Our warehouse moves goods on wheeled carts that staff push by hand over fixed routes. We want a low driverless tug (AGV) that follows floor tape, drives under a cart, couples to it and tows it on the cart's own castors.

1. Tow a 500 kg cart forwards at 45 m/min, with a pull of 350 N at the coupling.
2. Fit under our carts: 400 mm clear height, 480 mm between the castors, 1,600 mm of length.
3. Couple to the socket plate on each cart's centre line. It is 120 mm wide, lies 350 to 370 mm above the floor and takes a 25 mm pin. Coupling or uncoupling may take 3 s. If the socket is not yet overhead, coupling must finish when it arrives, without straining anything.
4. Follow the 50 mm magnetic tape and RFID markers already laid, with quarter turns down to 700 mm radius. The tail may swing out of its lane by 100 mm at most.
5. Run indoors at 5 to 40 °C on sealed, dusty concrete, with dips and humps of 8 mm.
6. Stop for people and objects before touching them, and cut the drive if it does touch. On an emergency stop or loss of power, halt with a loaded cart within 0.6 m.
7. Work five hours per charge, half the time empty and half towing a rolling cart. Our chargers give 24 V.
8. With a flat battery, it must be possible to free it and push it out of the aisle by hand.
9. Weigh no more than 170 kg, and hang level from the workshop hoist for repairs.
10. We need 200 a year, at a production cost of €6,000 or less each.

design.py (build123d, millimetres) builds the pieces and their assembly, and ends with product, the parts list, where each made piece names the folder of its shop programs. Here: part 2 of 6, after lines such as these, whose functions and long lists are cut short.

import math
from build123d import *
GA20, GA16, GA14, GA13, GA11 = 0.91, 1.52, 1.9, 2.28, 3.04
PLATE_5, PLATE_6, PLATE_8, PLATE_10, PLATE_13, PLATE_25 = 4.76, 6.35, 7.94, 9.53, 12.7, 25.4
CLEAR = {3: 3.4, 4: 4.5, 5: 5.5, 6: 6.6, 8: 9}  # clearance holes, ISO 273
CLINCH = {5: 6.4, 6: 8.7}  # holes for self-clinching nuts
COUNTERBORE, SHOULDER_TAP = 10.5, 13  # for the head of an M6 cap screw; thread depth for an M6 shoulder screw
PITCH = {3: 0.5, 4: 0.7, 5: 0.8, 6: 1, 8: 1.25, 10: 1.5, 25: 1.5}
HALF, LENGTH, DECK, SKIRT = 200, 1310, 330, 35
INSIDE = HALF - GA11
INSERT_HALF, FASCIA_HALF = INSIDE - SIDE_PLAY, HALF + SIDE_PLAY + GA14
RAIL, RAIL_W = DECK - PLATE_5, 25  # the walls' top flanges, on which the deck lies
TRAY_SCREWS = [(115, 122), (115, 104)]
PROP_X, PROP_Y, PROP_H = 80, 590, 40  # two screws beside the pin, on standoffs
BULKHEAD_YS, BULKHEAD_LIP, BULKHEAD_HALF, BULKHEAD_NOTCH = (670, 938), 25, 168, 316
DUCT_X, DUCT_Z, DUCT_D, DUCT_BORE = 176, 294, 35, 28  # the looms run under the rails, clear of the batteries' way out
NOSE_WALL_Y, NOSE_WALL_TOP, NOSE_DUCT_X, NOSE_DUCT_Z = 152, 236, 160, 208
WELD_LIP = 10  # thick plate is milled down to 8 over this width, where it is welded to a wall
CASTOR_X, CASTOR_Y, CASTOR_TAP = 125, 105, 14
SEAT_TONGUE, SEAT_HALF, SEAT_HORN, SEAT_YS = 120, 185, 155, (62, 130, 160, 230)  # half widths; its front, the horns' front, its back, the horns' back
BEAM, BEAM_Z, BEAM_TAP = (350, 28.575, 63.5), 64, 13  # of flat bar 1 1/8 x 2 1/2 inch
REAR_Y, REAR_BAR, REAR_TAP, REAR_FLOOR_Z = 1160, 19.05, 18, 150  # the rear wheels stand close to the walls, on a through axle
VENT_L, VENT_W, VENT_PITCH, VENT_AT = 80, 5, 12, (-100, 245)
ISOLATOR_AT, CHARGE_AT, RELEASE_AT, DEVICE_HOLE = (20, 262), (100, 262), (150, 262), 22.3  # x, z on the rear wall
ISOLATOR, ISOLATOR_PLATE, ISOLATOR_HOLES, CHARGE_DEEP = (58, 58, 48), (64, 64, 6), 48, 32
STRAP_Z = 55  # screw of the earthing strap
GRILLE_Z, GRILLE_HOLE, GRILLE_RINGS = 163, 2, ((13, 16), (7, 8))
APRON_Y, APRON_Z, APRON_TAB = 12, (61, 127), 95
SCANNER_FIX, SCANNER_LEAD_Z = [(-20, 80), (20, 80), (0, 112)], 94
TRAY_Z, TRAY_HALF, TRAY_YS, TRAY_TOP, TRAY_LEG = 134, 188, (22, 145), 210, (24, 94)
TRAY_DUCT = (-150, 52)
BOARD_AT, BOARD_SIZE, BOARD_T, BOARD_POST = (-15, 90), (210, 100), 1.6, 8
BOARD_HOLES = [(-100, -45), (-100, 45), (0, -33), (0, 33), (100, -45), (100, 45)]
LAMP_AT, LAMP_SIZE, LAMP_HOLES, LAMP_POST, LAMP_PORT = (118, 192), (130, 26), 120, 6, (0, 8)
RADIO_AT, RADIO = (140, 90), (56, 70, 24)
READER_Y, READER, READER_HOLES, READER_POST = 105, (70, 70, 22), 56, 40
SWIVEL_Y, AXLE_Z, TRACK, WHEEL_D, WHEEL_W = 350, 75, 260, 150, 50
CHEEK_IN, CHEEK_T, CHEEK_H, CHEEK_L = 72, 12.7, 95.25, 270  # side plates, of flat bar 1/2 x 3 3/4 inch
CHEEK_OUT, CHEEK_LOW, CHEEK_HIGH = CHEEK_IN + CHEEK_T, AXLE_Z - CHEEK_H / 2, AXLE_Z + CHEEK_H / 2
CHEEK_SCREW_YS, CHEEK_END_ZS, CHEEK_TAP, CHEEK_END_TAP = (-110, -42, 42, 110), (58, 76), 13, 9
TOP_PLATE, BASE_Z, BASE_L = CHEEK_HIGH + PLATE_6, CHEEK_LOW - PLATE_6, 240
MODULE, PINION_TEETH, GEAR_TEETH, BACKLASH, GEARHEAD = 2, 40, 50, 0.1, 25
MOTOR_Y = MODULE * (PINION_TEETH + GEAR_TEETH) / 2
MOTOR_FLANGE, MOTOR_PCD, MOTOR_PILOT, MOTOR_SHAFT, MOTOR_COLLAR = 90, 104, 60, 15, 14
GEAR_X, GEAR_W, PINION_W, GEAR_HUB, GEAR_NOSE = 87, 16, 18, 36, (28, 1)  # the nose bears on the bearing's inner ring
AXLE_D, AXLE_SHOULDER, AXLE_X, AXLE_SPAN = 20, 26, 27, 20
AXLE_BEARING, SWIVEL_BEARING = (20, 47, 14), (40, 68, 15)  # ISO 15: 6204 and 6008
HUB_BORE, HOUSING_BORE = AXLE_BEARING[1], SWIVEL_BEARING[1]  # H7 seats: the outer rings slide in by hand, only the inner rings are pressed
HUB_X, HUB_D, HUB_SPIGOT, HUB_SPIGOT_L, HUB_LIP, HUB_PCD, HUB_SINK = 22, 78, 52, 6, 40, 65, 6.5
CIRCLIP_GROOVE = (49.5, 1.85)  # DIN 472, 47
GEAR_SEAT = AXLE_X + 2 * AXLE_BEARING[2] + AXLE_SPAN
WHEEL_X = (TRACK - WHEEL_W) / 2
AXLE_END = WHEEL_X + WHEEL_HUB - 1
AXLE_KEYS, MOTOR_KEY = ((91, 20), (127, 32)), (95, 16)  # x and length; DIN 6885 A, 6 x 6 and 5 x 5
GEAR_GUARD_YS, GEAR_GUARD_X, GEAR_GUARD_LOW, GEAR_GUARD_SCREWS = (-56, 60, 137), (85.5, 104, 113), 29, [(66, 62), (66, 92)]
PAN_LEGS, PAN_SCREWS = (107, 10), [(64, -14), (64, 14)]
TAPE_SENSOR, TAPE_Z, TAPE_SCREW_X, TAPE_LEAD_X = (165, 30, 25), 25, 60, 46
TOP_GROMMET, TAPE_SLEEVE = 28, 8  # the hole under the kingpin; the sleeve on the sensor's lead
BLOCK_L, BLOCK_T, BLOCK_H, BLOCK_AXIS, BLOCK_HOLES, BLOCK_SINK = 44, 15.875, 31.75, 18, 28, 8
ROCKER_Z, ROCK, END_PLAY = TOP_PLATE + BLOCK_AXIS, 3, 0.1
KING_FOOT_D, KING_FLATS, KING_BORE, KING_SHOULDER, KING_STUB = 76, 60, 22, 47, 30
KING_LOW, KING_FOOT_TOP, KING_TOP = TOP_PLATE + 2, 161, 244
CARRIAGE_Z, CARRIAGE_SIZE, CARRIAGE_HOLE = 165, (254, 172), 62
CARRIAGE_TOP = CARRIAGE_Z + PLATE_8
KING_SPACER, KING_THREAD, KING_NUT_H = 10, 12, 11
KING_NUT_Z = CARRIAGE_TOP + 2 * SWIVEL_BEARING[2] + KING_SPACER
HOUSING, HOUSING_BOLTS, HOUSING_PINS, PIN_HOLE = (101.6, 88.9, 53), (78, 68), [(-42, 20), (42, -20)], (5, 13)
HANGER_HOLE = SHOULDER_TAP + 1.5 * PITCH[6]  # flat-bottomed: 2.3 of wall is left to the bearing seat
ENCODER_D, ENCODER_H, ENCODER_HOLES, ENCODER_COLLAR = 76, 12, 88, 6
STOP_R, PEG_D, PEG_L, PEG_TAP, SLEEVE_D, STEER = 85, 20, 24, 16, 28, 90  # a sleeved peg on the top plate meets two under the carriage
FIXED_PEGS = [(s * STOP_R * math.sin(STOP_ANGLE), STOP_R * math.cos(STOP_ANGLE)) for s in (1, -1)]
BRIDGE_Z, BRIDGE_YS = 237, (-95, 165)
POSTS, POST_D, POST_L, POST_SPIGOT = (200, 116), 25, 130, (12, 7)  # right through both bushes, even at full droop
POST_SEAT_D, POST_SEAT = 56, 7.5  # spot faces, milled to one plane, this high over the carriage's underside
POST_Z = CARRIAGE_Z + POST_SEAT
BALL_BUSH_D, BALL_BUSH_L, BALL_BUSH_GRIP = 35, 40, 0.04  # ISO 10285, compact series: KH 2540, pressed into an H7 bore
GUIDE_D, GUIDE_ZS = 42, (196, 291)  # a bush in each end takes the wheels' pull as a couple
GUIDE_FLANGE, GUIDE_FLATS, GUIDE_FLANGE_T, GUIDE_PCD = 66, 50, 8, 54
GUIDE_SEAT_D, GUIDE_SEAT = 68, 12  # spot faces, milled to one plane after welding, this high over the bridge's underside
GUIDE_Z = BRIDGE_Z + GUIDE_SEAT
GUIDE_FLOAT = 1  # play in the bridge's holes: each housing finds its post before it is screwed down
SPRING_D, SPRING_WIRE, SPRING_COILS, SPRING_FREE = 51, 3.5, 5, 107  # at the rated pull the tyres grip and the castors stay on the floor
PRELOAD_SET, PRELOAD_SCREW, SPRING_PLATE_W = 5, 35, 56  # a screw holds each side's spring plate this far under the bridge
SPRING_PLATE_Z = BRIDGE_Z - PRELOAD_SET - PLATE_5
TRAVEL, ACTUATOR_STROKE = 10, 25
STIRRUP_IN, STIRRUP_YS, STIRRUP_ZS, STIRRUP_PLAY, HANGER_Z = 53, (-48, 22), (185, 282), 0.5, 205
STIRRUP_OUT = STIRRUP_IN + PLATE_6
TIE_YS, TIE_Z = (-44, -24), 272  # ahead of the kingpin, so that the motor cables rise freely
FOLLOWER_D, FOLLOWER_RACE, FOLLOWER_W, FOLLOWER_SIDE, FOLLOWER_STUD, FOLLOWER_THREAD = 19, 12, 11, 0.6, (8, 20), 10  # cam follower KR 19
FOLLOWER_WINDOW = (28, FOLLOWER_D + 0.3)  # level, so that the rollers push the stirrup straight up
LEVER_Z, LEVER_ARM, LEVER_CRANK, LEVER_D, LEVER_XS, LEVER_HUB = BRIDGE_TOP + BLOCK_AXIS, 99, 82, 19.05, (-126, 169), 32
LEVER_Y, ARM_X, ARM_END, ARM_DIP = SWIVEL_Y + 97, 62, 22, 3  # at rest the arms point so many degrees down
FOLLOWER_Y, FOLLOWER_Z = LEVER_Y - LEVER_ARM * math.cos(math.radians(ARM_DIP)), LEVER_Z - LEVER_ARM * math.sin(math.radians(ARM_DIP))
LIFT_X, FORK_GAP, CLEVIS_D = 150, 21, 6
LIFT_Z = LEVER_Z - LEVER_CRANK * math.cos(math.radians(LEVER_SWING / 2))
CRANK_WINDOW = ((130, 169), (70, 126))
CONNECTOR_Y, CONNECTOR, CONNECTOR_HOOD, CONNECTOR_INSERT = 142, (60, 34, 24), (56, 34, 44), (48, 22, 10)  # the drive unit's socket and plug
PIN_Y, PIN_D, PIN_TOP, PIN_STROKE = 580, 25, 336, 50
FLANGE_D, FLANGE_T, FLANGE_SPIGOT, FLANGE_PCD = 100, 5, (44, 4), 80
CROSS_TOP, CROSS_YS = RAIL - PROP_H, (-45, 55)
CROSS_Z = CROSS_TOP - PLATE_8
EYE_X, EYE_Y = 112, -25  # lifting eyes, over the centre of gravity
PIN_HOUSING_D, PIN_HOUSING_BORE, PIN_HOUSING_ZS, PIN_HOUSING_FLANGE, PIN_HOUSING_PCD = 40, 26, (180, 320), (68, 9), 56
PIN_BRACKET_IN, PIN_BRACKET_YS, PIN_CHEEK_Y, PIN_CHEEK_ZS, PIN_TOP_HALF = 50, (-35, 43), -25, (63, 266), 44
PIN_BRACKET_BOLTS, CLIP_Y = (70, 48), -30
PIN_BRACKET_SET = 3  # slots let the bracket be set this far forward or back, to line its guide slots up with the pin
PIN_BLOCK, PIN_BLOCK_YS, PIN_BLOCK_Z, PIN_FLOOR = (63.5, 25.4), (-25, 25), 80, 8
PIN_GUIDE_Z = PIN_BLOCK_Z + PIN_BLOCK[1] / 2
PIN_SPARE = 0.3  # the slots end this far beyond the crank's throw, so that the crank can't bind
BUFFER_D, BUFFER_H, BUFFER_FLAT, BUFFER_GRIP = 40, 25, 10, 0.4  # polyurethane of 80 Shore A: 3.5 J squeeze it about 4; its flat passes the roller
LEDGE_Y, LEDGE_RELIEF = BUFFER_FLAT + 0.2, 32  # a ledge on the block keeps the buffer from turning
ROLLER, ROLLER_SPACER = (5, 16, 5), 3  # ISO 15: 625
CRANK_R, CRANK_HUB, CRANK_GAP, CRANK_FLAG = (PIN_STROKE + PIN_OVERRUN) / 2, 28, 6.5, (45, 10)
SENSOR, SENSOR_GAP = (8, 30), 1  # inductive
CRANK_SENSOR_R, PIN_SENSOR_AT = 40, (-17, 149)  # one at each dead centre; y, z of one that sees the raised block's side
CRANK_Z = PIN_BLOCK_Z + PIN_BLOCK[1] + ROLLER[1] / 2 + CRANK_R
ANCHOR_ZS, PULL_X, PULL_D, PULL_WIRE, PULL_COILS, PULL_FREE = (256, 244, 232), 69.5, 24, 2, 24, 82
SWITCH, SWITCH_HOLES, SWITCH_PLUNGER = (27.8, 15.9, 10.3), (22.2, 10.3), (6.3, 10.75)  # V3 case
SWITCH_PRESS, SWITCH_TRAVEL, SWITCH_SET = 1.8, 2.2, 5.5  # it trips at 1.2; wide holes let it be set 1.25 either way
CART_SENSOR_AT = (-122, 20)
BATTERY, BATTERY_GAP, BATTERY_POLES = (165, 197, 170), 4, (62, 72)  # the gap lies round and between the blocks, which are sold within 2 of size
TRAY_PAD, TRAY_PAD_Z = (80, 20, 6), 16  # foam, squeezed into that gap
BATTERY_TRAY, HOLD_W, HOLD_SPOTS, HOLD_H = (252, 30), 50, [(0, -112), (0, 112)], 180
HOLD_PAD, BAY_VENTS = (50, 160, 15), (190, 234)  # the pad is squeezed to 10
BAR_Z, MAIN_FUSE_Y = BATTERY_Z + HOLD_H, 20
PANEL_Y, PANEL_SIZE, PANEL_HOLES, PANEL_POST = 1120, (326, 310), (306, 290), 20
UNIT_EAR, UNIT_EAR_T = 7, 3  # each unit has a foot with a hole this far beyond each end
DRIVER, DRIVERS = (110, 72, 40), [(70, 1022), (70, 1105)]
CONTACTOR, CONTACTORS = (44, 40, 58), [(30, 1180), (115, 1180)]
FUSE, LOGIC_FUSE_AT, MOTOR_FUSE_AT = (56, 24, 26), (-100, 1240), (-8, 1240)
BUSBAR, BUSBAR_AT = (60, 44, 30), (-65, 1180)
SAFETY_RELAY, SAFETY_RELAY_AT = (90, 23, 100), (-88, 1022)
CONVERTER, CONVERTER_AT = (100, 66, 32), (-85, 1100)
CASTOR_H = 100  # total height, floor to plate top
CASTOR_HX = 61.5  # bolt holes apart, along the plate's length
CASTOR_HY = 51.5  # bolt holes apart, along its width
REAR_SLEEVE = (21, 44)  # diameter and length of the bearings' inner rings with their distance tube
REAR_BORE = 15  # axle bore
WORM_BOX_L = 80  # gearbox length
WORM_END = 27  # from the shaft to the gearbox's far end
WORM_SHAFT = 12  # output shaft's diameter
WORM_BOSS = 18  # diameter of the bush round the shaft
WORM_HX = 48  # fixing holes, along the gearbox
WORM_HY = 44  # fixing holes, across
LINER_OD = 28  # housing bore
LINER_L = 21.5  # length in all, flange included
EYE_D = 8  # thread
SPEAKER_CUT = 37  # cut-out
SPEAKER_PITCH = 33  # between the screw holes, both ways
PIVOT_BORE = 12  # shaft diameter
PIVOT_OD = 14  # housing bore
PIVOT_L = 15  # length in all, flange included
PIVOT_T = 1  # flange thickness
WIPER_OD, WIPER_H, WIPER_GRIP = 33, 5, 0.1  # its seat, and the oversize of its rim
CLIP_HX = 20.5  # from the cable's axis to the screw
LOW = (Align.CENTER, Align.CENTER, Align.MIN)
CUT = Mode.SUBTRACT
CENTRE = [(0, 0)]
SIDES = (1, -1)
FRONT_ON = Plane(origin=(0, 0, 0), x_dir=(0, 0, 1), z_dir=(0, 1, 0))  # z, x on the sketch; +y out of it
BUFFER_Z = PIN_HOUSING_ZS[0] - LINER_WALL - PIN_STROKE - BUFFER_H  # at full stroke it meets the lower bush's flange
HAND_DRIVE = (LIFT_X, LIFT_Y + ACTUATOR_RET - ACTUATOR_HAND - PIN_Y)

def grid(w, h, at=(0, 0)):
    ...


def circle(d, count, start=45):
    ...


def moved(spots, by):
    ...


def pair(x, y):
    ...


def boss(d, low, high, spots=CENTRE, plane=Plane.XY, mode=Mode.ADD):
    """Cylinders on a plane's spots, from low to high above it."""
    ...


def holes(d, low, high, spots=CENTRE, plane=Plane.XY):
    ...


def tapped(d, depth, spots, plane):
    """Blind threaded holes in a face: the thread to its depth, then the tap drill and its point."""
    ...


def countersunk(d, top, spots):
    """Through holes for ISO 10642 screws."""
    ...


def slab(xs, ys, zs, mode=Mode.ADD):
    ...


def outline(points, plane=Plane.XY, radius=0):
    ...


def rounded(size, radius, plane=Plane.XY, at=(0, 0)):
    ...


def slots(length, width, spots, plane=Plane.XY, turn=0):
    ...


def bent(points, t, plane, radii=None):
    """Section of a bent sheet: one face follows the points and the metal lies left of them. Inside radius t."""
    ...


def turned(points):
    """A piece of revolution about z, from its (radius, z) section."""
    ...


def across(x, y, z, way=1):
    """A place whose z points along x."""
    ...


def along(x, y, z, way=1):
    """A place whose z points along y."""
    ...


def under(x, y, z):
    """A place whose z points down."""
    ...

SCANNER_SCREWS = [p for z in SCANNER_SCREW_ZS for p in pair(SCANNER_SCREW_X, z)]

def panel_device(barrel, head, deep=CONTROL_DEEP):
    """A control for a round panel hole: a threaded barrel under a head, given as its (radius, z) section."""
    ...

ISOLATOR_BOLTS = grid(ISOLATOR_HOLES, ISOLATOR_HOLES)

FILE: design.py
def make_isolator_knob():
    with BuildPart() as knob:
        extrude(rounded(ISOLATOR_PLATE, 4), ISOLATOR_PLATE[2])
        boss(38, 0, 14)
        extrude(rounded((10, 44), 4, Plane.XY.offset(14)), 16)
        holes(CLEAR[4], 0, ISOLATOR_PLATE[2], ISOLATOR_BOLTS)
        slab((-3.05, 3.05), (-3.05, 3.05), (0, 14), CUT)
    return knob.part


def make_charge_socket():
    with BuildPart() as socket:
        add(panel_device(22, [(16, 0), (16, 4), (13, 4), (13, 14), (0, 14)], CHARGE_DEEP))
        holes(5, 2, 14, pair(5.5, 0))
        slab((-1.5, 1.5), (10, 14), (4, 14), CUT)  # keyway
    return socket.part


# ---- Frame


def cross_wall():
    """A wall across the body, on y = 0 to one thickness, with its top flange toward -y."""
    with BuildPart() as wall:
        extrude(bent([(GA11, SKIRT), (GA11, RAIL), (GA11 - BULKHEAD_LIP, RAIL)], GA11, Plane.YZ), BULKHEAD_HALF, both=True)
        slab((-INSIDE, INSIDE), (0, GA11), (SKIRT, BULKHEAD_NOTCH))
    return wall.part


def make_bulkhead():
    with BuildPart() as wall:
        add(cross_wall())
        holes(DUCT_D, -GA11, 0, pair(DUCT_X, DUCT_Z), Plane.XZ)
        holes(CLINCH[5], -GA11, 0, [(0, STRAP_Z)], Plane.XZ)
    return wall.part


def make_rear_wall():
    with BuildPart() as wall:
        add(cross_wall())
        holes(DEVICE_HOLE, -GA11, 0, [CHARGE_AT, RELEASE_AT], Plane.XZ)
        holes(12, -GA11, 0, [ISOLATOR_AT], Plane.XZ)
        holes(CLEAR[4], -GA11, 0, moved(ISOLATOR_BOLTS, ISOLATOR_AT), Plane.XZ)
        extrude(slots(VENT_L, VENT_W, [(VENT_AT[0], VENT_AT[1] + VENT_PITCH * i) for i in range(-3, 4)], Plane.XZ), -GA11, mode=CUT)
    return wall.part


def make_nose_wall():
    with BuildPart() as wall:
        slab((-INSIDE, INSIDE), (0, GA11), (CASTOR_H + PLATE_25, NOSE_WALL_TOP))
        holes(DUCT_D, -GA11, 0, pair(NOSE_DUCT_X, NOSE_DUCT_Z), Plane.XZ)
    return wall.part


CASTOR_BOLTS = [p for x, y in pair(CASTOR_X, CASTOR_Y) for p in grid(CASTOR_HX, CASTOR_HY, (x, y))]
READER_BOLTS = [(0, READER_Y + s * READER_HOLES / 2) for s in SIDES]


def weld_lips(ys, zs):
    for s in SIDES:
        slab((s * (INSIDE - WELD_LIP), s * HALF), ys, zs, CUT)


def castor_seat_blank():
    front, horn_front, back, horn_back = SEAT_YS
    plan = [(SEAT_TONGUE, APRON_Y + GA13 + BEAM[1]), (SEAT_TONGUE, front), (SEAT_HALF, front), (SEAT_HALF, horn_front), (INSIDE, horn_front),
            (INSIDE, horn_back), (SEAT_HORN, horn_back), (SEAT_HORN, back)]
    with BuildPart() as blank:
        extrude(outline(plan + [(-x, y) for x, y in plan[::-1]], radius=4), PLATE_25, dir=(0, 0, 1))
    return blank.part


def make_castor_seat():
    """It carries the front castors and, on its tongue, the nose beam; two horns are welded along the walls."""
    with BuildPart() as seat:
        add(castor_seat_blank())
        weld_lips((SEAT_YS[0], SEAT_YS[-1]), (PLATE_8, PLATE_25))
        holes(8 - PITCH[8], 0, PLATE_25, CASTOR_BOLTS)
        holes(8, 0, CASTOR_TAP, CASTOR_BOLTS)
        tapped(4, 10, [(x, -y) for x, y in READER_BOLTS], Plane(under(0, 0, 0)))
    return seat.part


def make_nose_beam():
    """It backs the apron, and takes the knocks on the scanner's guards. Its face lies on y = 0."""
    length, deep, high = BEAM
    with BuildPart() as beam:
        slab((-length / 2, length / 2), (0, deep), (BEAM_Z, BEAM_Z + high))
        tapped(5, BEAM_TAP, SCANNER_SCREWS, Plane.XZ)
        holes(10, -deep, 0, SCANNER_FIX + [(0, SCANNER_LEAD_Z)], Plane.XZ)
    return beam.part


def make_battery_floor():
    half = (BULKHEAD_YS[1] - BULKHEAD_YS[0]) / 2 - GA11
    with BuildPart() as floor:
        slab((-INSIDE, INSIDE), (-half, half), (0, GA11))
        holes(CLEAR[6], 0, GA11, HOLD_SPOTS)
        extrude(slots(VENT_L, 8, grid(*BAY_VENTS)), GA11, mode=CUT)  # air for the batteries; their gas leaves under the rails
    return floor.part


def make_rear_floor():
    with BuildPart() as floor:
        slab((-INSIDE, INSIDE), (BULKHEAD_YS[1], LENGTH - GA11), (0, GA11))
        holes(CLINCH[5], 0, GA11, grid(*PANEL_HOLES, (0, PANEL_Y)))
        extrude(slots(2 * VENT_L, 8, [(0, PANEL_Y + 2 * VENT_PITCH * i) for i in range(-3, 4)]), GA11, mode=CUT)  # air inlet
    return floor.part


def rear_axle_section():
    """Each journal is a little shorter than its wheel's sleeve, which the end screw clamps to the shoulder."""
    r, journal, end, shoulder = REAR_BAR / 2, REAR_BORE / 2 - 0.015, INSERT_HALF - 0.5, INSERT_HALF - REAR_SLEEVE[1]
    half = [(r, shoulder), (journal, shoulder), (journal, end - 0.8), (journal - 0.8, end)]
    return [(x, -z) for x, z in half[::-1]] + half


def make_rear_axle():
    section = rear_axle_section()
    end = section[-1][1]
    with BuildPart() as axle:
        add(turned([(0, -end), *section, (0, end)]))
        for face in (Plane.XY.offset(end), Plane(under(0, 0, -end))):
            tapped(8, REAR_TAP, CENTRE, face)
    return axle.part


PRELOAD_SPOTS = pair(POSTS[0] / 2, 0)
GUIDE_BOLTS = [(x + u, y + v) for x, y in grid(*POSTS) for u, v in circle(GUIDE_PCD, 4)]
BLOCK_OFF = END_PLAY + PIVOT_T + BLOCK_T / 2  # from a shoulder to the middle of its pivot block
LEVER_BLOCK_XS = (LEVER_XS[0] - BLOCK_OFF, LEVER_XS[1] + BLOCK_OFF)
LEVER_BOLTS = [(x, LEVER_Y - SWIVEL_Y + s * BLOCK_HOLES / 2) for x in LEVER_BLOCK_XS for s in SIDES]


def bridge_blank():
    with BuildPart() as blank:
        slab((-INSIDE, INSIDE), BRIDGE_YS, (0, PLATE_13))
        extrude(rounded((2 * STIRRUP_IN, HOUSING[1] + 5), 2), PLATE_13, mode=CUT)
        slab((-STIRRUP_OUT - STIRRUP_PLAY, STIRRUP_OUT + STIRRUP_PLAY), (STIRRUP_YS[0] - STIRRUP_PLAY, STIRRUP_YS[1] + STIRRUP_PLAY), (0, PLATE_13), CUT)  # keeps the stirrup upright
        slab(*CRANK_WINDOW, (0, PLATE_13), CUT)
        holes(GUIDE_D + GUIDE_FLOAT, 0, PLATE_13, grid(*POSTS))
        holes(5, 0, PLATE_13, GUIDE_BOLTS)
        holes(8, 0, PLATE_13, PRELOAD_SPOTS)
        holes(6, 0, PLATE_13, LEVER_BOLTS)
        holes(4, 0, PLATE_13, unit_holes(CONNECTOR, (0, CONNECTOR_Y)))
    return blank.part


def make_bridge():
    with BuildPart() as bridge:
        add(bridge_blank())
        weld_lips(BRIDGE_YS, (0, PLATE_13 - PLATE_8))
        holes(GUIDE_SEAT_D, GUIDE_SEAT, PLATE_13, grid(*POSTS))
    return bridge.part


def make_crossmember():
    with BuildPart() as plate:
        slab((-INSIDE, INSIDE), CROSS_YS, (0, PLATE_8))
        holes(PIN_HOUSING_D + 0.4, 0, PLATE_8)
        holes(6, 0, PLATE_8, circle(PIN_HOUSING_PCD, 4, 0))
        holes(EYE_D, 0, PLATE_8, pair(EYE_X, EYE_Y))
        holes(10, 0, PLATE_8, [HAND_DRIVE])
        extrude(slots(CLEAR[6] + 2 * PIN_BRACKET_SET, CLEAR[6], grid(*PIN_BRACKET_BOLTS), turn=90), PLATE_8, mode=CUT)
        holes(6, 0, PLATE_8, pair(PROP_X, PROP_Y - PIN_Y))
        holes(12.5, 0, PLATE_8, [CART_SENSOR_AT])
        holes(5, 0, PLATE_8, pair(DUCT_X - CLIP_HX, CLIP_Y))
    return plate.part


def make_actuator_lug():
    with BuildPart() as lug:
        with BuildSketch():
            Circle(11)
            with Locations((-11, CROSS_Z - LIFT_Z)):
                Rectangle(56, 2, align=(Align.MIN, Align.MAX))
            make_hull()
        extrude(amount=PLATE_5)
        holes(CLEVIS_D + 0.4, 0, PLATE_5)
    return lug.part


def make_nose_tray():
    low, leg_y = TRAY_Z - GA11, TRAY_SCREWS[0][0]
    legs = [(INSERT_HALF, TRAY_LEG[1]), (INSERT_HALF, TRAY_Z), (-INSERT_HALF, TRAY_Z), (-INSERT_HALF, TRAY_LEG[1])]
    face = Plane.XZ.offset(-TRAY_YS[0])
    with BuildPart() as tray:
        extrude(bent([(TRAY_YS[0], TRAY_TOP), (TRAY_YS[0], low), (TRAY_YS[1], low)], GA11, Plane.YZ), TRAY_HALF, both=True)
        extrude(bent(legs, GA11, Plane.XZ.offset(-leg_y)), TRAY_LEG[0] / 2, both=True)
        holes(CLINCH[5], -HALF, HALF, TRAY_SCREWS, Plane.YZ)
        holes(DUCT_D, low, TRAY_Z, [TRAY_DUCT])
        holes(3, low, TRAY_Z, moved(BOARD_HOLES, BOARD_AT) + unit_holes(RADIO, RADIO_AT))
        holes(SPEAKER_CUT, -GA11, 0, [(0, GRILLE_Z)], face)
        holes(3, -GA11, 0, grid(SPEAKER_PITCH, SPEAKER_PITCH, (0, GRILLE_Z)) + LAMP_BOLTS, face)
    return tray.part


LAMP_BOLTS = [p for s in SIDES for p in pair(LAMP_AT[0] + s * LAMP_HOLES / 2, LAMP_AT[1])]


def make_control_board():
    with BuildPart() as board:
        extrude(rounded(BOARD_SIZE, 2), BOARD_T)
        holes(3.2, 0, BOARD_T, BOARD_HOLES)
    return board.part


def make_lamp_board():
    with BuildPart() as board:
        extrude(rounded(LAMP_SIZE, 2), BOARD_T)
        holes(3.2, 0, BOARD_T, pair(LAMP_HOLES / 2, 0))
    return board.part


TRAY_LIPS = (BATTERY[0] + 1.5 * BATTERY_GAP, BATTERY[1] / 2 + BATTERY_GAP)  # their inner faces


def make_battery_tray():
    """Lips stand round both batteries; two tongues lie under the standoffs."""
    length, lip = BATTERY_TRAY
    x, y = TRAY_LIPS[0] + GA16, TRAY_LIPS[1] + GA16
    with BuildPart() as tray:
        extrude(bent([(-x, lip), (-x, 0), (x, 0), (x, lip)], GA16, Plane.XZ), y - 2 * GA16, both=True)
        for s in SIDES:
            extrude(bent([(-y, lip), (-y, 0), (y, 0), (y, lip)], GA16, Plane.YZ.offset(s * BATTERY[0] / 2)), BATTERY[0] / 4, both=True)
        extrude(rounded((HOLD_W, length), 8), GA16)
        holes(CLEAR[6], 0, GA16, HOLD_SPOTS)
    return tray.part


def make_battery_bar():
    with BuildPart() as bar:
        extrude(rounded((HOLD_W, BATTERY_TRAY[0]), 8), PLATE_5)
        holes(CLEAR[6], 0, PLATE_5, HOLD_SPOTS)
        holes(4, 0, PLATE_5, [(0, MAIN_FUSE_Y + y) for y, _ in unit_holes(FUSE)])
    return bar.part


def unit_holes(size, at=(0, 0)):
    return [(at[0] + s * (size[0] / 2 + UNIT_EAR), at[1]) for s in SIDES]


UNITS = [(DRIVER, DRIVERS), (CONTACTOR, CONTACTORS), (FUSE, [LOGIC_FUSE_AT, MOTOR_FUSE_AT]), (BUSBAR, [BUSBAR_AT]), (SAFETY_RELAY, [SAFETY_RELAY_AT]), (CONVERTER, [CONVERTER_AT])]
UNIT_BOLTS = [p for size, places in UNITS for place in places for p in unit_holes(size, place)]


def make_electrical_plate():
    with BuildPart() as plate:
        extrude(rounded(PANEL_SIZE, 6), PLATE_5)
        holes(CLEAR[5], 0, PLATE_5, grid(*PANEL_HOLES))
        holes(4, 0, PLATE_5, [(x, y - PANEL_Y) for x, y in UNIT_BOLTS])
    return plate.part


# ---- Drive unit

CHEEK_SCREWS = [p for y in CHEEK_SCREW_YS for p in pair(CHEEK_IN + CHEEK_T / 2, y)]
MOTOR_BOLTS = circle(MOTOR_PCD, 4)
ROCKER_Y = KING_FLATS / 2 + BLOCK_OFF


def make_side_plate():
    """Its inner face lies on z = 0, with y along the vehicle and x down."""
    with BuildPart() as plate:
        Box(CHEEK_H, CHEEK_L, CHEEK_T, align=LOW)
        holes(HUB_SPIGOT, 0, CHEEK_T)
        holes(MOTOR_PILOT, 0, CHEEK_T, [(0, s * MOTOR_Y) for s in SIDES])
        holes(CLEAR[6], 0, CHEEK_T, moved(MOTOR_BOLTS, (0, MOTOR_Y)) + circle(HUB_PCD, 4))
        lead_in(HUB_SPIGOT, (0, -1))
        with Locations((0, MOTOR_Y)):
            lead_in(MOTOR_PILOT, (0, -1))
        holes(COUNTERBORE, CHEEK_T - HUB_SINK, CHEEK_T, circle(HUB_PCD, 4))
        for s in SIDES:
            tapped(5, CHEEK_TAP, [(0, y) for y in CHEEK_SCREW_YS], Plane(across(s * CHEEK_H / 2, 0, CHEEK_T / 2, s)))
            tapped(5, CHEEK_END_TAP, [(AXLE_Z - z, 0) for z in CHEEK_END_ZS], Plane(along(0, s * CHEEK_L / 2, CHEEK_T / 2, s)))
    return plate.part


def make_top_plate():
    with BuildPart() as plate:
        extrude(rounded((2 * CHEEK_OUT, CHEEK_L), 3), PLATE_6)
        holes(TOP_GROMMET, 0, PLATE_6)
        holes(CLEAR[5], 0, PLATE_6, CHEEK_SCREWS)
        holes(6, 0, PLATE_6, grid(BLOCK_HOLES, 2 * ROCKER_Y))
        holes(4, 0, PLATE_6, [(s * x, s * y) for x, y in GEAR_GUARD_SCREWS for s in SIDES])
        with Locations(under(0, STOP_R, 0)):
            CounterSinkHole(CLEAR[8] / 2, 1.12 * 8, counter_sink_angle=90)
    return plate.part


def make_base_plate():
    with BuildPart() as plate:
        extrude(rounded((2 * CHEEK_OUT, BASE_L), 3), PLATE_6)
        holes(CLEAR[5], 0, PLATE_6, CHEEK_SCREWS)
        holes(4, 0, PLATE_6, [(s * x, y) for x, y in PAN_SCREWS for s in SIDES])
        extrude(slots(100, 40, [(0, s * MOTOR_Y) for s in SIDES]), PLATE_6, mode=CUT)  # air for the motors
    return plate.part


def make_gear_pan():
    """It closes the guard under and ahead of the wheel gear: floor dirt stays out and the grease in."""
    (inner, outer, _), (front, chin, _) = GEAR_GUARD_X, GEAR_GUARD_YS
    (tab_x, tab_front), (_, tab_back) = PAN_SCREWS
    trough = [(chin - 3, PAN_LEGS[1]), (chin - 3, 0), (front + GA16, 0), (front + GA16, PAN_LEGS[0])]
    with BuildPart() as pan:
        extrude(bent(trough, GA16, Plane.YZ.offset(inner)), outer - inner, dir=(1, 0, 0))
        slab((tab_x - 8, inner), (tab_front - 8, tab_back + 8), (-GA16, 0))
        holes(CLEAR[4], -GA16, 0, PAN_SCREWS)
    return pan.part

def make_gear_guard():
    """A band over both gears and round the pinion, with a flap beside the pinion that follows the tyre."""
    (inner, outer, flap), (front, chin, back) = GEAR_GUARD_X, GEAR_GUARD_YS
    (tab_x, tab_front), (_, tab_back) = GEAR_GUARD_SCREWS
    low, relief = GEAR_GUARD_LOW - TOP_PLATE, 3
    with BuildPart() as guard:
        extrude(bent([(outer, back), (flap, back), (flap, chin)], GA16, Plane.XY.offset(low + relief)), -low - 2 * relief, dir=(0, 0, 1))
        holes(WHEEL_D + 8, outer, HALF, [(0, AXLE_Z - TOP_PLATE)], Plane.YZ)
        extrude(bent([(front, 0), (back, 0), (back, low), (chin, low)], GA16, Plane.YZ.offset(inner)), outer - inner, dir=(1, 0, 0))
        slab((tab_x - 8, inner), (tab_front - 8, tab_back + 8), (0, GA16))
        holes(CLEAR[4], 0, GA16, GEAR_GUARD_SCREWS)
    return guard.part


TAPE_BRACKET_SCREWS = [p for z in CHEEK_END_ZS for p in pair(CHEEK_IN + CHEEK_T / 2, z)]
TAPE_MID = TAPE_Z + TAPE_SENSOR[2] / 2


def make_tape_bracket():
    low, high = TAPE_Z + 2, CHEEK_END_ZS[1] + 8
    with BuildPart() as bracket:
        extrude(rounded((2 * CHEEK_OUT, high - low), 2, at=(0, (low + high) / 2)), PLATE_5)
        holes(CLEAR[5], 0, PLATE_5, TAPE_BRACKET_SCREWS)
        holes(4, 0, PLATE_5, pair(TAPE_SCREW_X, TAPE_MID))
        holes(TAPE_SLEEVE + 2, 0, PLATE_5, [(TAPE_LEAD_X, TAPE_MID)])
    return bracket.part


def hub_section():
    bore, body, spigot, lip = HUB_BORE / 2, HUB_D / 2, HUB_SPIGOT / 2 - 0.02, HUB_LIP / 2
    face, seat, clip = CHEEK_IN - HUB_X, GEAR_SEAT - HUB_X, AXLE_X - HUB_X
    groove, end = CIRCLIP_GROOVE[0] / 2, face + HUB_SPIGOT_L
    outside = [(body - 1, 0), (body, 1), (body, face), (spigot, face), (spigot, end - 0.5), (spigot - 0.5, end)]
    inside = [(lip, end), (lip, seat), (bore, seat), (bore, clip), (groove, clip), (groove, clip - CIRCLIP_GROOVE[1]), (bore, clip - CIRCLIP_GROOVE[1]), (bore, 1), (bore + 1, 0)]
    return outside, inside


def make_hub():
    with BuildPart() as hub:
        add(turned(sum(hub_section(), [])))
        tapped(6, 12, circle(HUB_PCD, 4), Plane.XY.offset(CHEEK_IN - HUB_X))
    return hub.part


def axle_section():
    seat, slip, shoulder = AXLE_D / 2 + 0.005, AXLE_D / 2 - 0.015, AXLE_SHOULDER / 2
    z0, z1, z2, end = AXLE_BEARING[2], AXLE_BEARING[2] + AXLE_SPAN, GEAR_SEAT - AXLE_X, AXLE_END - AXLE_X
    return [(seat - 0.8, 0), (seat, 0.8), (seat, z0), (shoulder, z0), (shoulder, z1), (seat, z1), (seat, z2), (slip, z2), (slip, end - 0.8), (slip - 0.8, end)]


KEYWAY_DEEP = {4: 2.5, 5: 3, 6: 3.5}  # DIN 6885


def make_axle():
    section = axle_section()
    with BuildPart() as axle:
        add(turned([(0, 0), *section, (0, section[-1][1])]))
        for x, length in AXLE_KEYS:
            extrude(slots(length, 6, [(0, x - AXLE_X)], Plane.YZ.offset(AXLE_D / 2 - KEYWAY_DEEP[6]), 90), 6, mode=CUT)
        tapped(8, 16, CENTRE, Plane.XY.offset(section[-1][1]))
    return axle.part


def gear_teeth(teeth, z):
    """Involute teeth, 20 degrees, with one on +x."""
    pitch = MODULE * teeth / 2
    base, root, tip = pitch * math.cos(math.radians(20)), pitch - 1.25 * MODULE, pitch + MODULE
    unroll = lambda r: math.tan(a := math.acos(min(base / r, 1))) - a
    half = lambda r: (math.pi * MODULE / 2 - BACKLASH) / (2 * pitch) + unroll(pitch) - unroll(r)
    spot = lambda r, a: (r * math.cos(a), r * math.sin(a))
    with BuildSketch(Plane.XY.offset(z)) as sketch:
        with BuildLine():
            for k in range(teeth):
                mid, step = 2 * math.pi * k / teeth, 2 * math.pi / teeth
                flanks = [[spot(r, mid + s * half(r)) for r in (root, pitch, tip)] for s in (-1, 1)]
                ThreePointArc(*flanks[0])
                Line(flanks[0][2], flanks[1][2])
                ThreePointArc(*flanks[1])
                Line(flanks[1][0], spot(root, mid + step - half(root)))
        make_face()
    return sketch.sketch


def keyway_reach(bore, key):
    return bore / 2 + key - KEYWAY_DEEP[key] + 0.3


def keyed_bore(bore, key, length):
    holes(bore, 0, length)
    slab((0, keyway_reach(bore, key)), (-key / 2, key / 2), (0, length), CUT)


def lead_in(d, *faces):
    """Chamfers of 0.5 at a bore's mouths; each is its z and the way that it faces."""
    with Locations(*[Location((0, 0, z)) if way < 0 else under(0, 0, z) for z, way in faces]):
        Cone(d / 2 + 0.5, d / 2, 0.5, align=LOW, mode=CUT)


GEAR_L = WHEEL_X - GEAR_SEAT


def make_wheel_gear():
    with BuildPart() as gear:
        extrude(gear_teeth(GEAR_TEETH, GEAR_X - GEAR_SEAT), GEAR_W, dir=(0, 0, 1))
        boss(GEAR_HUB, GEAR_NOSE[1], GEAR_L)
        boss(GEAR_NOSE[0], 0, GEAR_L)
        keyed_bore(AXLE_D, 6, GEAR_L)
        lead_in(AXLE_D, (0, -1), (GEAR_L, 1))
    return gear.part


def make_pinion():
    with BuildPart() as pinion:
        extrude(gear_teeth(PINION_TEETH, 0), PINION_W, dir=(0, 0, 1))
        keyed_bore(MOTOR_SHAFT, 5, PINION_W)
        lead_in(MOTOR_SHAFT, (0, -1), (PINION_W, 1))
    return pinion.part


def make_pivot_block():
    """It stands on z = 0; its bore runs along y."""
    with BuildPart() as block:
        Box(BLOCK_L, BLOCK_T, BLOCK_H, align=LOW)
        holes(PIVOT_OD, -BLOCK_T, BLOCK_T, [(0, BLOCK_AXIS)], Plane.XZ)
        chamfer(block.edges().filter_by(GeomType.CIRCLE).sort_by(Axis.Y)[0], 0.5)
        holes(CLEAR[6], 0, BLOCK_H, pair(BLOCK_HOLES / 2, 0))
        holes(COUNTERBORE, BLOCK_H - BLOCK_SINK, BLOCK_H, pair(BLOCK_HOLES / 2, 0))
    return block.part


def kingpin_section():
    foot, shoulder, seat, stub = KING_FOOT_D / 2, KING_SHOULDER / 2, SWIVEL_BEARING[0] / 2, KING_STUB / 2 - 0.01
    z0, z1, z2, end = KING_FOOT_TOP - KING_LOW, CARRIAGE_TOP - KING_LOW, KING_NUT_Z + KING_THREAD - KING_LOW, KING_TOP - KING_LOW
    fit, run_out = seat + 0.005, KING_NUT_Z - KING_LOW - 3  # k6 under the bearings; M40 x 1.5 above them
    return [(foot, 0), (foot, z0), (shoulder, z0), (shoulder, z1), (fit, z1), (fit, run_out), (seat, run_out),
            (seat, z2 - 1), (seat - 1, z2), (stub, z2), (stub, end - 0.5), (stub - 0.5, end)]


def make_kingpin():
    section = kingpin_section()
    top, bore = section[-1][1], KING_BORE / 2
    with BuildPart() as pin:
        add(turned([(bore, 1), (bore + 1, 0), *section, (bore + 1, top), (bore, top - 1)]))
        for s in SIDES:
            slab((-KING_FOOT_D, KING_FOOT_D), (s * KING_FLATS / 2, s * KING_FOOT_D), (0, top), CUT)
        holes(10, -KING_FLATS, KING_FLATS, [(0, ROCKER_Z - KING_LOW)], Plane.XZ)
    return pin.part


SPACER_SECTION = [(20.1, 0), (23.5, 0), (23.5, KING_SPACER), (20.1, KING_SPACER)]
OUTER_SPACER_SECTION = [(31, 0), (33.9, 0), (33.9, KING_SPACER), (31, KING_SPACER)]


def make_bearing_spacer():
    return turned(SPACER_SECTION)


def make_outer_spacer():
    return turned(OUTER_SPACER_SECTION)


def make_swivel_housing():
    w, d, h = HOUSING
    with BuildPart() as housing:
        Box(w, d, h, align=LOW)
        holes(HOUSING_BORE, 0, KING_NUT_Z - CARRIAGE_TOP)
        holes(CARRIAGE_HOLE, 0, h)
        lead_in(HOUSING_BORE, (0, -1))
        holes(CLEAR[6], 0, h, grid(*HOUSING_BOLTS))
        holes(PIN_HOLE[0], 0, PIN_HOLE[1], HOUSING_PINS)
        tapped(4, 8, pair(ENCODER_HOLES / 2, 0), Plane.XY.offset(h))
        for s in SIDES:
            side = Plane(across(s * w / 2, 0, HANGER_Z - CARRIAGE_TOP, s))
            holes(6, -SHOULDER_TAP, 0, CENTRE, side)
            holes(6 - PITCH[6], -HANGER_HOLE, 0, CENTRE, side)
    return housing.part


def carriage_blank():
    with BuildPart() as plate:
        extrude(rounded(CARRIAGE_SIZE, 27), PLATE_8)
        holes(CARRIAGE_HOLE, 0, PLATE_8)
        holes(POST_SPIGOT[0], 0, PLATE_8, grid(*POSTS))
        holes(6, 0, PLATE_8, grid(*HOUSING_BOLTS))
        holes(PIN_HOLE[0], 0, PLATE_8, HOUSING_PINS)
        countersunk(8, PLATE_8, FIXED_PEGS)
    return plate.part


def make_carriage():
    with BuildPart() as plate:
        add(carriage_blank())
        holes(POST_SEAT_D, POST_SEAT, PLATE_8, grid(*POSTS))
    return plate.part


PEG_SECTION = [(PEG_D / 2 - 0.3, 0), (PEG_D / 2, 0.3), (PEG_D / 2, PEG_L - 1), (PEG_D / 2 - 1, PEG_L)]


def make_stop_peg():
    with BuildPart() as peg:
        add(turned([(0, 0), *PEG_SECTION, (0, PEG_L)]))
        tapped(8, PEG_TAP, CENTRE, Plane(under(0, 0, 0)))
    return peg.part


def post_section():
    r, spigot, low = POST_D / 2 - 0.005, POST_SPIGOT[0] / 2 - 0.02, -POST_SPIGOT[1]
    return [(spigot - 0.5, low), (spigot, low + 0.5), (spigot, 0), (r, 0), (r, POST_L - 1), (r - 1, POST_L)]


def make_post():
    with BuildPart() as post:
        add(turned([(0, -POST_SPIGOT[1]), *post_section(), (0, POST_L)]))
        tapped(8, 16, CENTRE, Plane(under(0, 0, -POST_SPIGOT[1])))
    return post.part


def guide_housing_section():
    """Its flange lies on z = 0."""
    r, flange, bore, (low, top) = GUIDE_D / 2, GUIDE_FLANGE / 2, BALL_BUSH_D / 2, [z - GUIDE_Z for z in GUIDE_ZS]
    outside = [(r - 1, low), (r, low + 1), (r, 0), (flange, 0), (flange, GUIDE_FLANGE_T), (r, GUIDE_FLANGE_T), (r, top - 0.5), (r - 0.5, top)]
    return outside, [(bore + 0.5, top), (bore, top - 0.5), (bore, low + 0.5), (bore + 0.5, low)]


def make_guide_housing():
    with BuildPart() as housing:
        add(turned(sum(guide_housing_section(), [])))
        for s in SIDES:
            slab((s * GUIDE_FLATS / 2, s * GUIDE_FLANGE), (-GUIDE_FLANGE, GUIDE_FLANGE), (0, GUIDE_FLANGE_T), CUT)  # passes the lever's arms and block
        holes(CLEAR[5], 0, GUIDE_FLANGE_T, circle(GUIDE_PCD, 4))
    return housing.part


def make_spring_plate():
    """It lies on one side's two springs, round the guide housings; a screw bears on its middle."""
    with BuildPart() as plate:
        extrude(slots(POSTS[1] + SPRING_PLATE_W, SPRING_PLATE_W, CENTRE, turn=90), PLATE_5)
        holes(GUIDE_D + GUIDE_FLOAT, 0, PLATE_5, [(0, s * POSTS[1] / 2) for s in SIDES])
    return plate.part


def coil(d, wire, length):
    with BuildPart() as spring:
        boss(d, 0, length)
        holes(d - 2 * wire, 0, length)
    return spring.part


SPRING_FITTED = SPRING_PLATE_Z - POST_Z


def make_wheel_spring():
    return coil(SPRING_D, SPRING_WIRE, SPRING_FITTED)


def make_stirrup():
    """One of its two legs, lying flat: x runs along the vehicle and y up."""
    (front, back), (low, top) = STIRRUP_YS, STIRRUP_ZS
    with BuildPart() as leg:
        extrude(rounded((back - front, top - low), 3, at=((front + back) / 2, (low + top) / 2)), PLATE_6)
        extrude(slots(2 * TRAVEL + 8.2, 8.2, [(0, HANGER_Z)], turn=90), PLATE_6, mode=CUT)
        extrude(rounded(FOLLOWER_WINDOW, 3, at=(0, FOLLOWER_Z)), PLATE_6, mode=CUT)
    return leg.part


def make_stirrup_tie():
    with BuildPart() as tie:
        slab((-STIRRUP_IN, STIRRUP_IN), TIE_YS, (0, PLATE_6))
    return tie.part


def lever_section():
    r, journal, length, end = LEVER_D / 2, PIVOT_BORE / 2 - 0.025, LEVER_XS[1] - LEVER_XS[0], PIVOT_L + 1
    return [(journal - 0.5, -end), (journal, 0.5 - end), (journal, 0), (r, 0), (r, length), (journal, length), (journal, length + end - 0.5), (journal - 0.5, length + end)]


def make_lever_shaft():
    section = lever_section()
    return turned([(0, section[0][1]), *section, (0, section[-1][1])])


def link(hub, end, length, t):
    """A flat link along x between two round ends."""
    lean = (hub - end) / 2 / length
    side = math.sqrt(1 - lean * lean)
    corners = [(hub / 2 * lean, hub / 2 * side), (length + end / 2 * lean, end / 2 * side)]
    extrude(outline(corners + [(x, -y) for x, y in corners[::-1]]), t, dir=(0, 0, 1))
    boss(hub, 0, t)
    boss(end, 0, t, [(length, 0)])


def make_lever_arm():
    with BuildPart() as arm:
        link(LEVER_HUB, ARM_END, LEVER_ARM, PLATE_10)
        holes(LEVER_D + 0.2, 0, PLATE_10)
        holes(FOLLOWER_STUD[0], 0, PLATE_10, [(LEVER_ARM, 0)])
    return arm.part


def make_lever_crank():
    with BuildPart() as crank:
        link(LEVER_HUB, 20, LEVER_CRANK, PLATE_5)
        holes(LEVER_D + 0.2, 0, PLATE_5)
        holes(CLEVIS_D + 0.4, 0, PLATE_5, [(LEVER_CRANK, 0)])
    return crank.part


# ---- Tow pin


def pin_section():
    r, top = PIN_D / 2 - 0.025, PIN_TOP - PIN_BLOCK_Z - PIN_FLOOR
    return [(r - 1, 0), (r, 1), (r, top - 2), (r - 2, top)]


def make_tow_pin():
    section = pin_section()
    with BuildPart() as pin:
        add(turned([(0, 0), *section, (0, section[-1][1])]))
        tapped(8, 16, CENTRE, Plane(under(0, 0, 0)))
    return pin.part


def pin_housing_section():
    """Its flange lies on z = 0; the seats of both bushes are given from their mouths."""
    r, (low, top), (flange, thick) = PIN_HOUSING_D / 2, [z - CROSS_TOP for z in PIN_HOUSING_ZS], PIN_HOUSING_FLANGE
    seat, deep = LINER_OD / 2, LINER_L - 1
    outside = [(r - 1, low), (r, low + 1), (r, 0), (flange / 2, 0), (flange / 2, thick), (r, thick), (r, top - 1), (r - 1, top)]
    return outside, [[(seat + 0.5, z), (seat, z + way * 0.5), (seat, z + way * deep), (PIN_HOUSING_BORE / 2, z + way * deep)] for z, way in ((low, 1), (top, -1))]


def make_pin_housing():
    """With a bush at each end, it takes the cart's pull from any side into the crossmember."""
    outside, (lower, upper) = pin_housing_section()
    with BuildPart() as housing:
        add(turned(outside + upper + lower[::-1]))
        holes(CLEAR[6], 0, PIN_HOUSING_FLANGE[1], circle(PIN_HOUSING_PCD, 4, 0))
    return housing.part


def flange_section():
    r, spigot, low, bore, seat = FLANGE_D / 2, FLANGE_SPIGOT[0] / 2, -FLANGE_SPIGOT[1], PIN_D / 2 + 1, WIPER_OD / 2
    outside = [(spigot - 0.5, low), (spigot, low + 0.5), (spigot, 0), (r, 0), (r, FLANGE_T - 2), (r - 2, FLANGE_T)]
    return outside, [(seat + 0.5, FLANGE_T), (seat, FLANGE_T - 0.5), (seat, FLANGE_T - WIPER_H), (bore, FLANGE_T - WIPER_H), (bore, low)]


def make_pin_flange():
    with BuildPart() as flange:
        add(turned(sum(flange_section(), [])))
        countersunk(4, FLANGE_T, circle(FLANGE_PCD, 4))
    return flange.part


PIN_BRACKET_OUT = PIN_BRACKET_IN + PLATE_5
WORM_BOLTS = grid(WORM_HX, WORM_HY, (WORM_END - WORM_BOX_L / 2, CRANK_Z))
CRANK_SENSOR_ZS = [CRANK_Z - s * CRANK_SENSOR_R for s in SIDES]
SWITCH_DROP = 4 + SWITCH_PLUNGER[1] - SWITCH_PRESS  # from the guide screw's axis to the switch's middle
SWITCH_AT = (-SWITCH_PLUNGER[0], PIN_GUIDE_Z - SWITCH_DROP)
SWITCH_BOLTS = moved([(s * SWITCH_HOLES[0] / 2, -s * SWITCH_HOLES[1] / 2) for s in SIDES], SWITCH_AT)


def make_pin_bracket():
    front, back = PIN_BRACKET_YS
    low, high = PIN_CHEEK_ZS
    cheeks = [(PIN_BRACKET_OUT, PIN_CHEEK_Y), (PIN_BRACKET_OUT, back), (-PIN_BRACKET_OUT, back), (-PIN_BRACKET_OUT, PIN_CHEEK_Y)]
    inner = Plane.XZ.offset(PLATE_5 - back)
    with BuildPart() as bracket:
        extrude(bent(cheeks, PLATE_5, Plane.XY.offset(low)), high - low, dir=(0, 0, 1))
        extrude(bent([(back, low), (back, CROSS_Z), (front, CROSS_Z)], PLATE_5, Plane.YZ), PIN_TOP_HALF, both=True)
        extrude(slots(PIN_HOUSING_D + 2 * PIN_BRACKET_SET, PIN_HOUSING_D + 2, CENTRE, Plane.XY.offset(CROSS_Z), 90), -PLATE_5, mode=CUT)
        holes(CLINCH[6], CROSS_Z - PLATE_5, CROSS_Z, grid(*PIN_BRACKET_BOLTS))
        extrude(slots(2 * (CRANK_R + PIN_SPARE) + 8.2, 9.2, [(0, PIN_GUIDE_Z + CRANK_R)], Plane.YZ, 90), HALF, both=True, mode=CUT)  # wide: they only keep the block from turning
        holes(6.2, -HALF, HALF, [(0, z) for z in ANCHOR_ZS], Plane.YZ)
        holes(SWITCH_SET, 0, HALF, SWITCH_BOLTS, Plane.YZ)
        holes(SENSOR[0], 0, HALF, [PIN_SENSOR_AT], Plane.YZ)
        holes(WORM_BOSS + 1, -PLATE_5, 0, [(0, CRANK_Z)], inner)
        holes(SENSOR[0], -PLATE_5, 0, [(0, z) for z in CRANK_SENSOR_ZS], inner)
        with Locations(*[inner.location * Pos(x, z) for x, z in WORM_BOLTS]):
            CounterSinkHole(CLEAR[4] / 2, 4.48, PLATE_5, 90)
    return bracket.part


def make_pin_block():
    (w, h), step = PIN_BLOCK, BUFFER_Z - PIN_BLOCK_Z
    with BuildPart() as block:
        slab((-w / 2, w / 2), PIN_BLOCK_YS, (0, h))
        slab((-w / 2, w / 2), (PIN_BLOCK_YS[0], LEDGE_Y), (step, h), CUT)
        holes(LEDGE_RELIEF, step, h)
        holes(PIN_D, PIN_FLOOR, h)
        lead_in(PIN_D, (step, 1))
        holes(CLEAR[8], 0, h)
        for s in SIDES:
            tapped(6, SHOULDER_TAP, CENTRE, Plane(across(s * w / 2, 0, h / 2, s)))
    return block.part


def make_pin_buffer():
    with BuildPart() as buffer:
        add(ring(PIN_D - BUFFER_GRIP, BUFFER_D, BUFFER_H))
        slab((-BUFFER_D, BUFFER_D), (BUFFER_FLAT, BUFFER_D), (0, BUFFER_H), CUT)
    return buffer.part


def pin_crank_blank():
    reach, wide = CRANK_FLAG
    with BuildPart() as blank:
        link(CRANK_HUB, ROLLER[1], CRANK_R, PLATE_10)
        extrude(slots(reach, wide, [(reach / 2, 0)]), PLATE_10)  # the flag that the sensors see
        holes(WORM_SHAFT, 0, PLATE_10)
        holes(5, 0, PLATE_10, [(CRANK_R, 0)])
    return blank.part


def make_pin_crank():
    with BuildPart() as crank:
        add(pin_crank_blank())
        keyed_bore(WORM_SHAFT, 4, PLATE_10)
        holes(4, 0, CRANK_HUB, [(PLATE_10 / 2, 0)], FRONT_ON)
    return crank.part


HOOK_REACH = 4 + PULL_WIRE / 2  # from a screw's axis to the middle of the hook's wire
PULL_FITTED = ANCHOR_ZS[0] - PIN_GUIDE_Z + 2 * HOOK_REACH


def make_pin_spring():
    with BuildPart() as spring:
        add(coil(PULL_D, PULL_WIRE, PULL_FITTED))
        holes(8, -PULL_D, PULL_D, [(0, HOOK_REACH), (0, PULL_FITTED - HOOK_REACH)], Plane.XZ)  # the hooks' eyes
    return spring.part


# ---- Bought units

CAP_HEADS = {3: (5.5, 2.5), 4: (7, 3), 5: (8.5, 4), 6: (10, 5), 8: (13, 6)}  # ISO 4762: head, key
BUTTON_HEADS = {3: (5.7, 1.65, 2), 4: (7.6, 2.2, 2.5), 5: (9.5, 2.75, 3), 6: (10.5, 3.3, 4), 8: (14, 4.4, 5)}  # ISO 7380: head, height, key
SHOULDER_SCREWS = {8: (6, 11, 13, 5.5, 4), 12: (10, 16, 18, 8, 6)}  # ISO 7379: thread, its length, head, height, key


def hexagon(flats, z):
    with BuildSketch(Plane.XY.offset(z)) as sketch:
        RegularPolygon(flats / 2, 6, major_radius=False)
    return sketch.sketch


def socket_screw(d, length, head, key, deep):
    """A shank under a head, given as its (radius, z) section."""
    with BuildPart() as screw:
        add(turned([(0, -length), (d / 2 - 0.1 * d, -length), (d / 2, 0.1 * d - length), *head, (0, head[-1][1])]))
        extrude(hexagon(key, head[-1][1]), -deep, mode=CUT)
    return screw.part


def cap_screw(d, length):
    head, key = CAP_HEADS[d]
    return socket_screw(d, length, [(d / 2, 0), (head / 2, 0), (head / 2, 0.9 * d), (head / 2 - 0.1 * d, d)], key, 0.55 * d)


def button_screw(d, length):
    head, high, key = BUTTON_HEADS[d]
    return socket_screw(d, length, [(d / 2, 0), (head / 2, 0), (head / 2, 0.2 * high), (0.4 * head, 0.65 * high), (0.23 * head, high)], key, 0.65 * high)


def make_post_screw():
    return socket_screw(8, 12, [(4, 0), (8.9, 0), (8.9, 1.5), (7, 1.5), (5.6, 3.3), (3.2, 4.4)], 5, 2.9)  # ISO 7380-2


def flat_screw(d, length):
    return socket_screw(d, length, [(d / 2, -0.62 * d), (1.12 * d, 0)], BUTTON_HEADS[d][2], 0.4 * d)


def set_screw(d, length):
    return socket_screw(d, length, [(d / 2, 0)], d / 2, 0.5 * d)


def shoulder_screw(d, length):
    thread, reach, head, high, key = SHOULDER_SCREWS[d]
    r = d / 2 - 0.015
    return socket_screw(thread, reach, [(thread / 2, 0), (r, 0), (r, length), (head / 2, length), (head / 2, length + high)], key, 0.6 * high)


def nut(d, flats, high):
    with BuildPart() as piece:
        extrude(hexagon(flats, 0), high)
        holes(d, 0, high)
    return piece.part


def lock_nut(d):
    flats, high, top = {3: (5.5, 2.4, 4), 6: (10, 5.2, 7)}[d]  # ISO 10511, with its nylon ring
    with BuildPart() as piece:
        add(nut(d, flats, high))
        add(turned([(d / 2, high), (0.47 * flats, high), (0.4 * flats, top), (d / 2, top)]))
    return piece.part


def clinch_nut(d):
    """Its shank lies in the sheet, under z = 0."""
    body, high = {5: (8.7, 2), 6: (11, 4)}[d]
    return turned([(d / 2, -0.9), (CLINCH[d] / 2, -0.9), (CLINCH[d] / 2, 0), (body / 2, 0), (body / 2, high), (d / 2, high)])


def spring_pin(d, length):
    r, bore = d / 2, d / 2 - 1
    with BuildPart() as pin:
        add(turned([(bore, 0), (r - 0.5, 0), (r, 1), (r, length - 1), (r - 0.5, length), (bore, length)]))
        slab((-0.3, 0.3), (-d, 0), (0, length), CUT)
    return pin.part


def ring(bore, d, high):
    with BuildPart() as piece:
        boss(d, 0, high)
        holes(bore, 0, high)
    return piece.part


def standoff(d, length, flats, stud):
    with BuildPart() as piece:
        extrude(hexagon(flats, 0), length)
        boss(d, -stud, 0)
        holes(d, length - standoff_thread(d, length), length)
    return piece.part


def standoff_thread(d, length):
    return min(2.5 * d, length - 1)


def parallel_key(width, length):
    with BuildPart() as key:
        extrude(slots(length, width, CENTRE, Plane.YZ, 90), width)
    return key.part


def bearing_race(size):
    """The inner ring's outside diameter."""
    return size[0] + 0.32 * (size[1] - size[0])


def inner_ring(size):
    seat, race, wide, edge = size[0] / 2, bearing_race(size) / 2, size[2], min(1, 0.06 * size[0])
    return turned([(seat, edge), (seat + edge, 0), (race, 0), (race, wide), (seat + edge, wide), (seat, wide - edge)])


def outer_ring(size):
    seat, race, wide, edge = size[1] / 2, bearing_race(size) / 2 + 0.01 * size[0], size[2], min(1, 0.06 * size[0])
    return turned([(seat, edge), (seat - edge, 0), (race, 0), (race, wide), (seat - edge, wide), (seat, wide - edge)])


def make_circlip():
    with BuildPart() as clip:
        add(ring(41, CIRCLIP_GROOVE[0] - 0.05, 1.75))
        slab((0, HUB_D), (-6, 6), (0, 2), CUT)
        holes(2, 0, 2, [(20.5, 9), (20.5, -9)])
    return clip.part


def make_kingpin_nut():
    with BuildPart() as piece:
        add(turned([(20, 0), (24, 0), (29, 3), (29, KING_NUT_H), (20, KING_NUT_H)]))
        with PolarLocations(29, 4):
            Box(5, 6, 2 * KING_NUT_H, mode=CUT)
    return piece.part


CLEVIS_GRIP = FORK_GAP + 2 * PLATE_5 + 0.3


def make_clevis_pin():
    r, grip = CLEVIS_D / 2 - 0.02, CLEVIS_GRIP
    return turned([(0, 2), (5, 2), (5, 0), (r, 0), (r, -grip), (2.5, -grip), (2.5, -grip - 0.75), (r, -grip - 0.75), (r, -grip - 2.5), (r - 0.5, -grip - 3), (0, -grip - 3)])


def make_e_clip():
    with BuildPart() as clip:
        add(ring(5, 11, 0.7))
        slab((0, 6), (-2.05, 2.05), (0, 0.7), CUT)
    return clip.part


def grommet(hole, way, panel, lip):
    bore, neck, rim = way / 2, hole / 2, hole / 2 + 3
    return turned([(bore, -lip), (rim, -lip), (rim, 0), (neck, 0), (neck, panel), (rim, panel), (rim, panel + lip), (bore, panel + lip)])


def make_battery_pad():
    with BuildPart() as pad:
        Box(*HOLD_PAD, align=LOW)
    return pad.part


def make_tray_pad():
    with BuildPart() as pad:
        Box(*TRAY_PAD, align=LOW)
    return pad.part
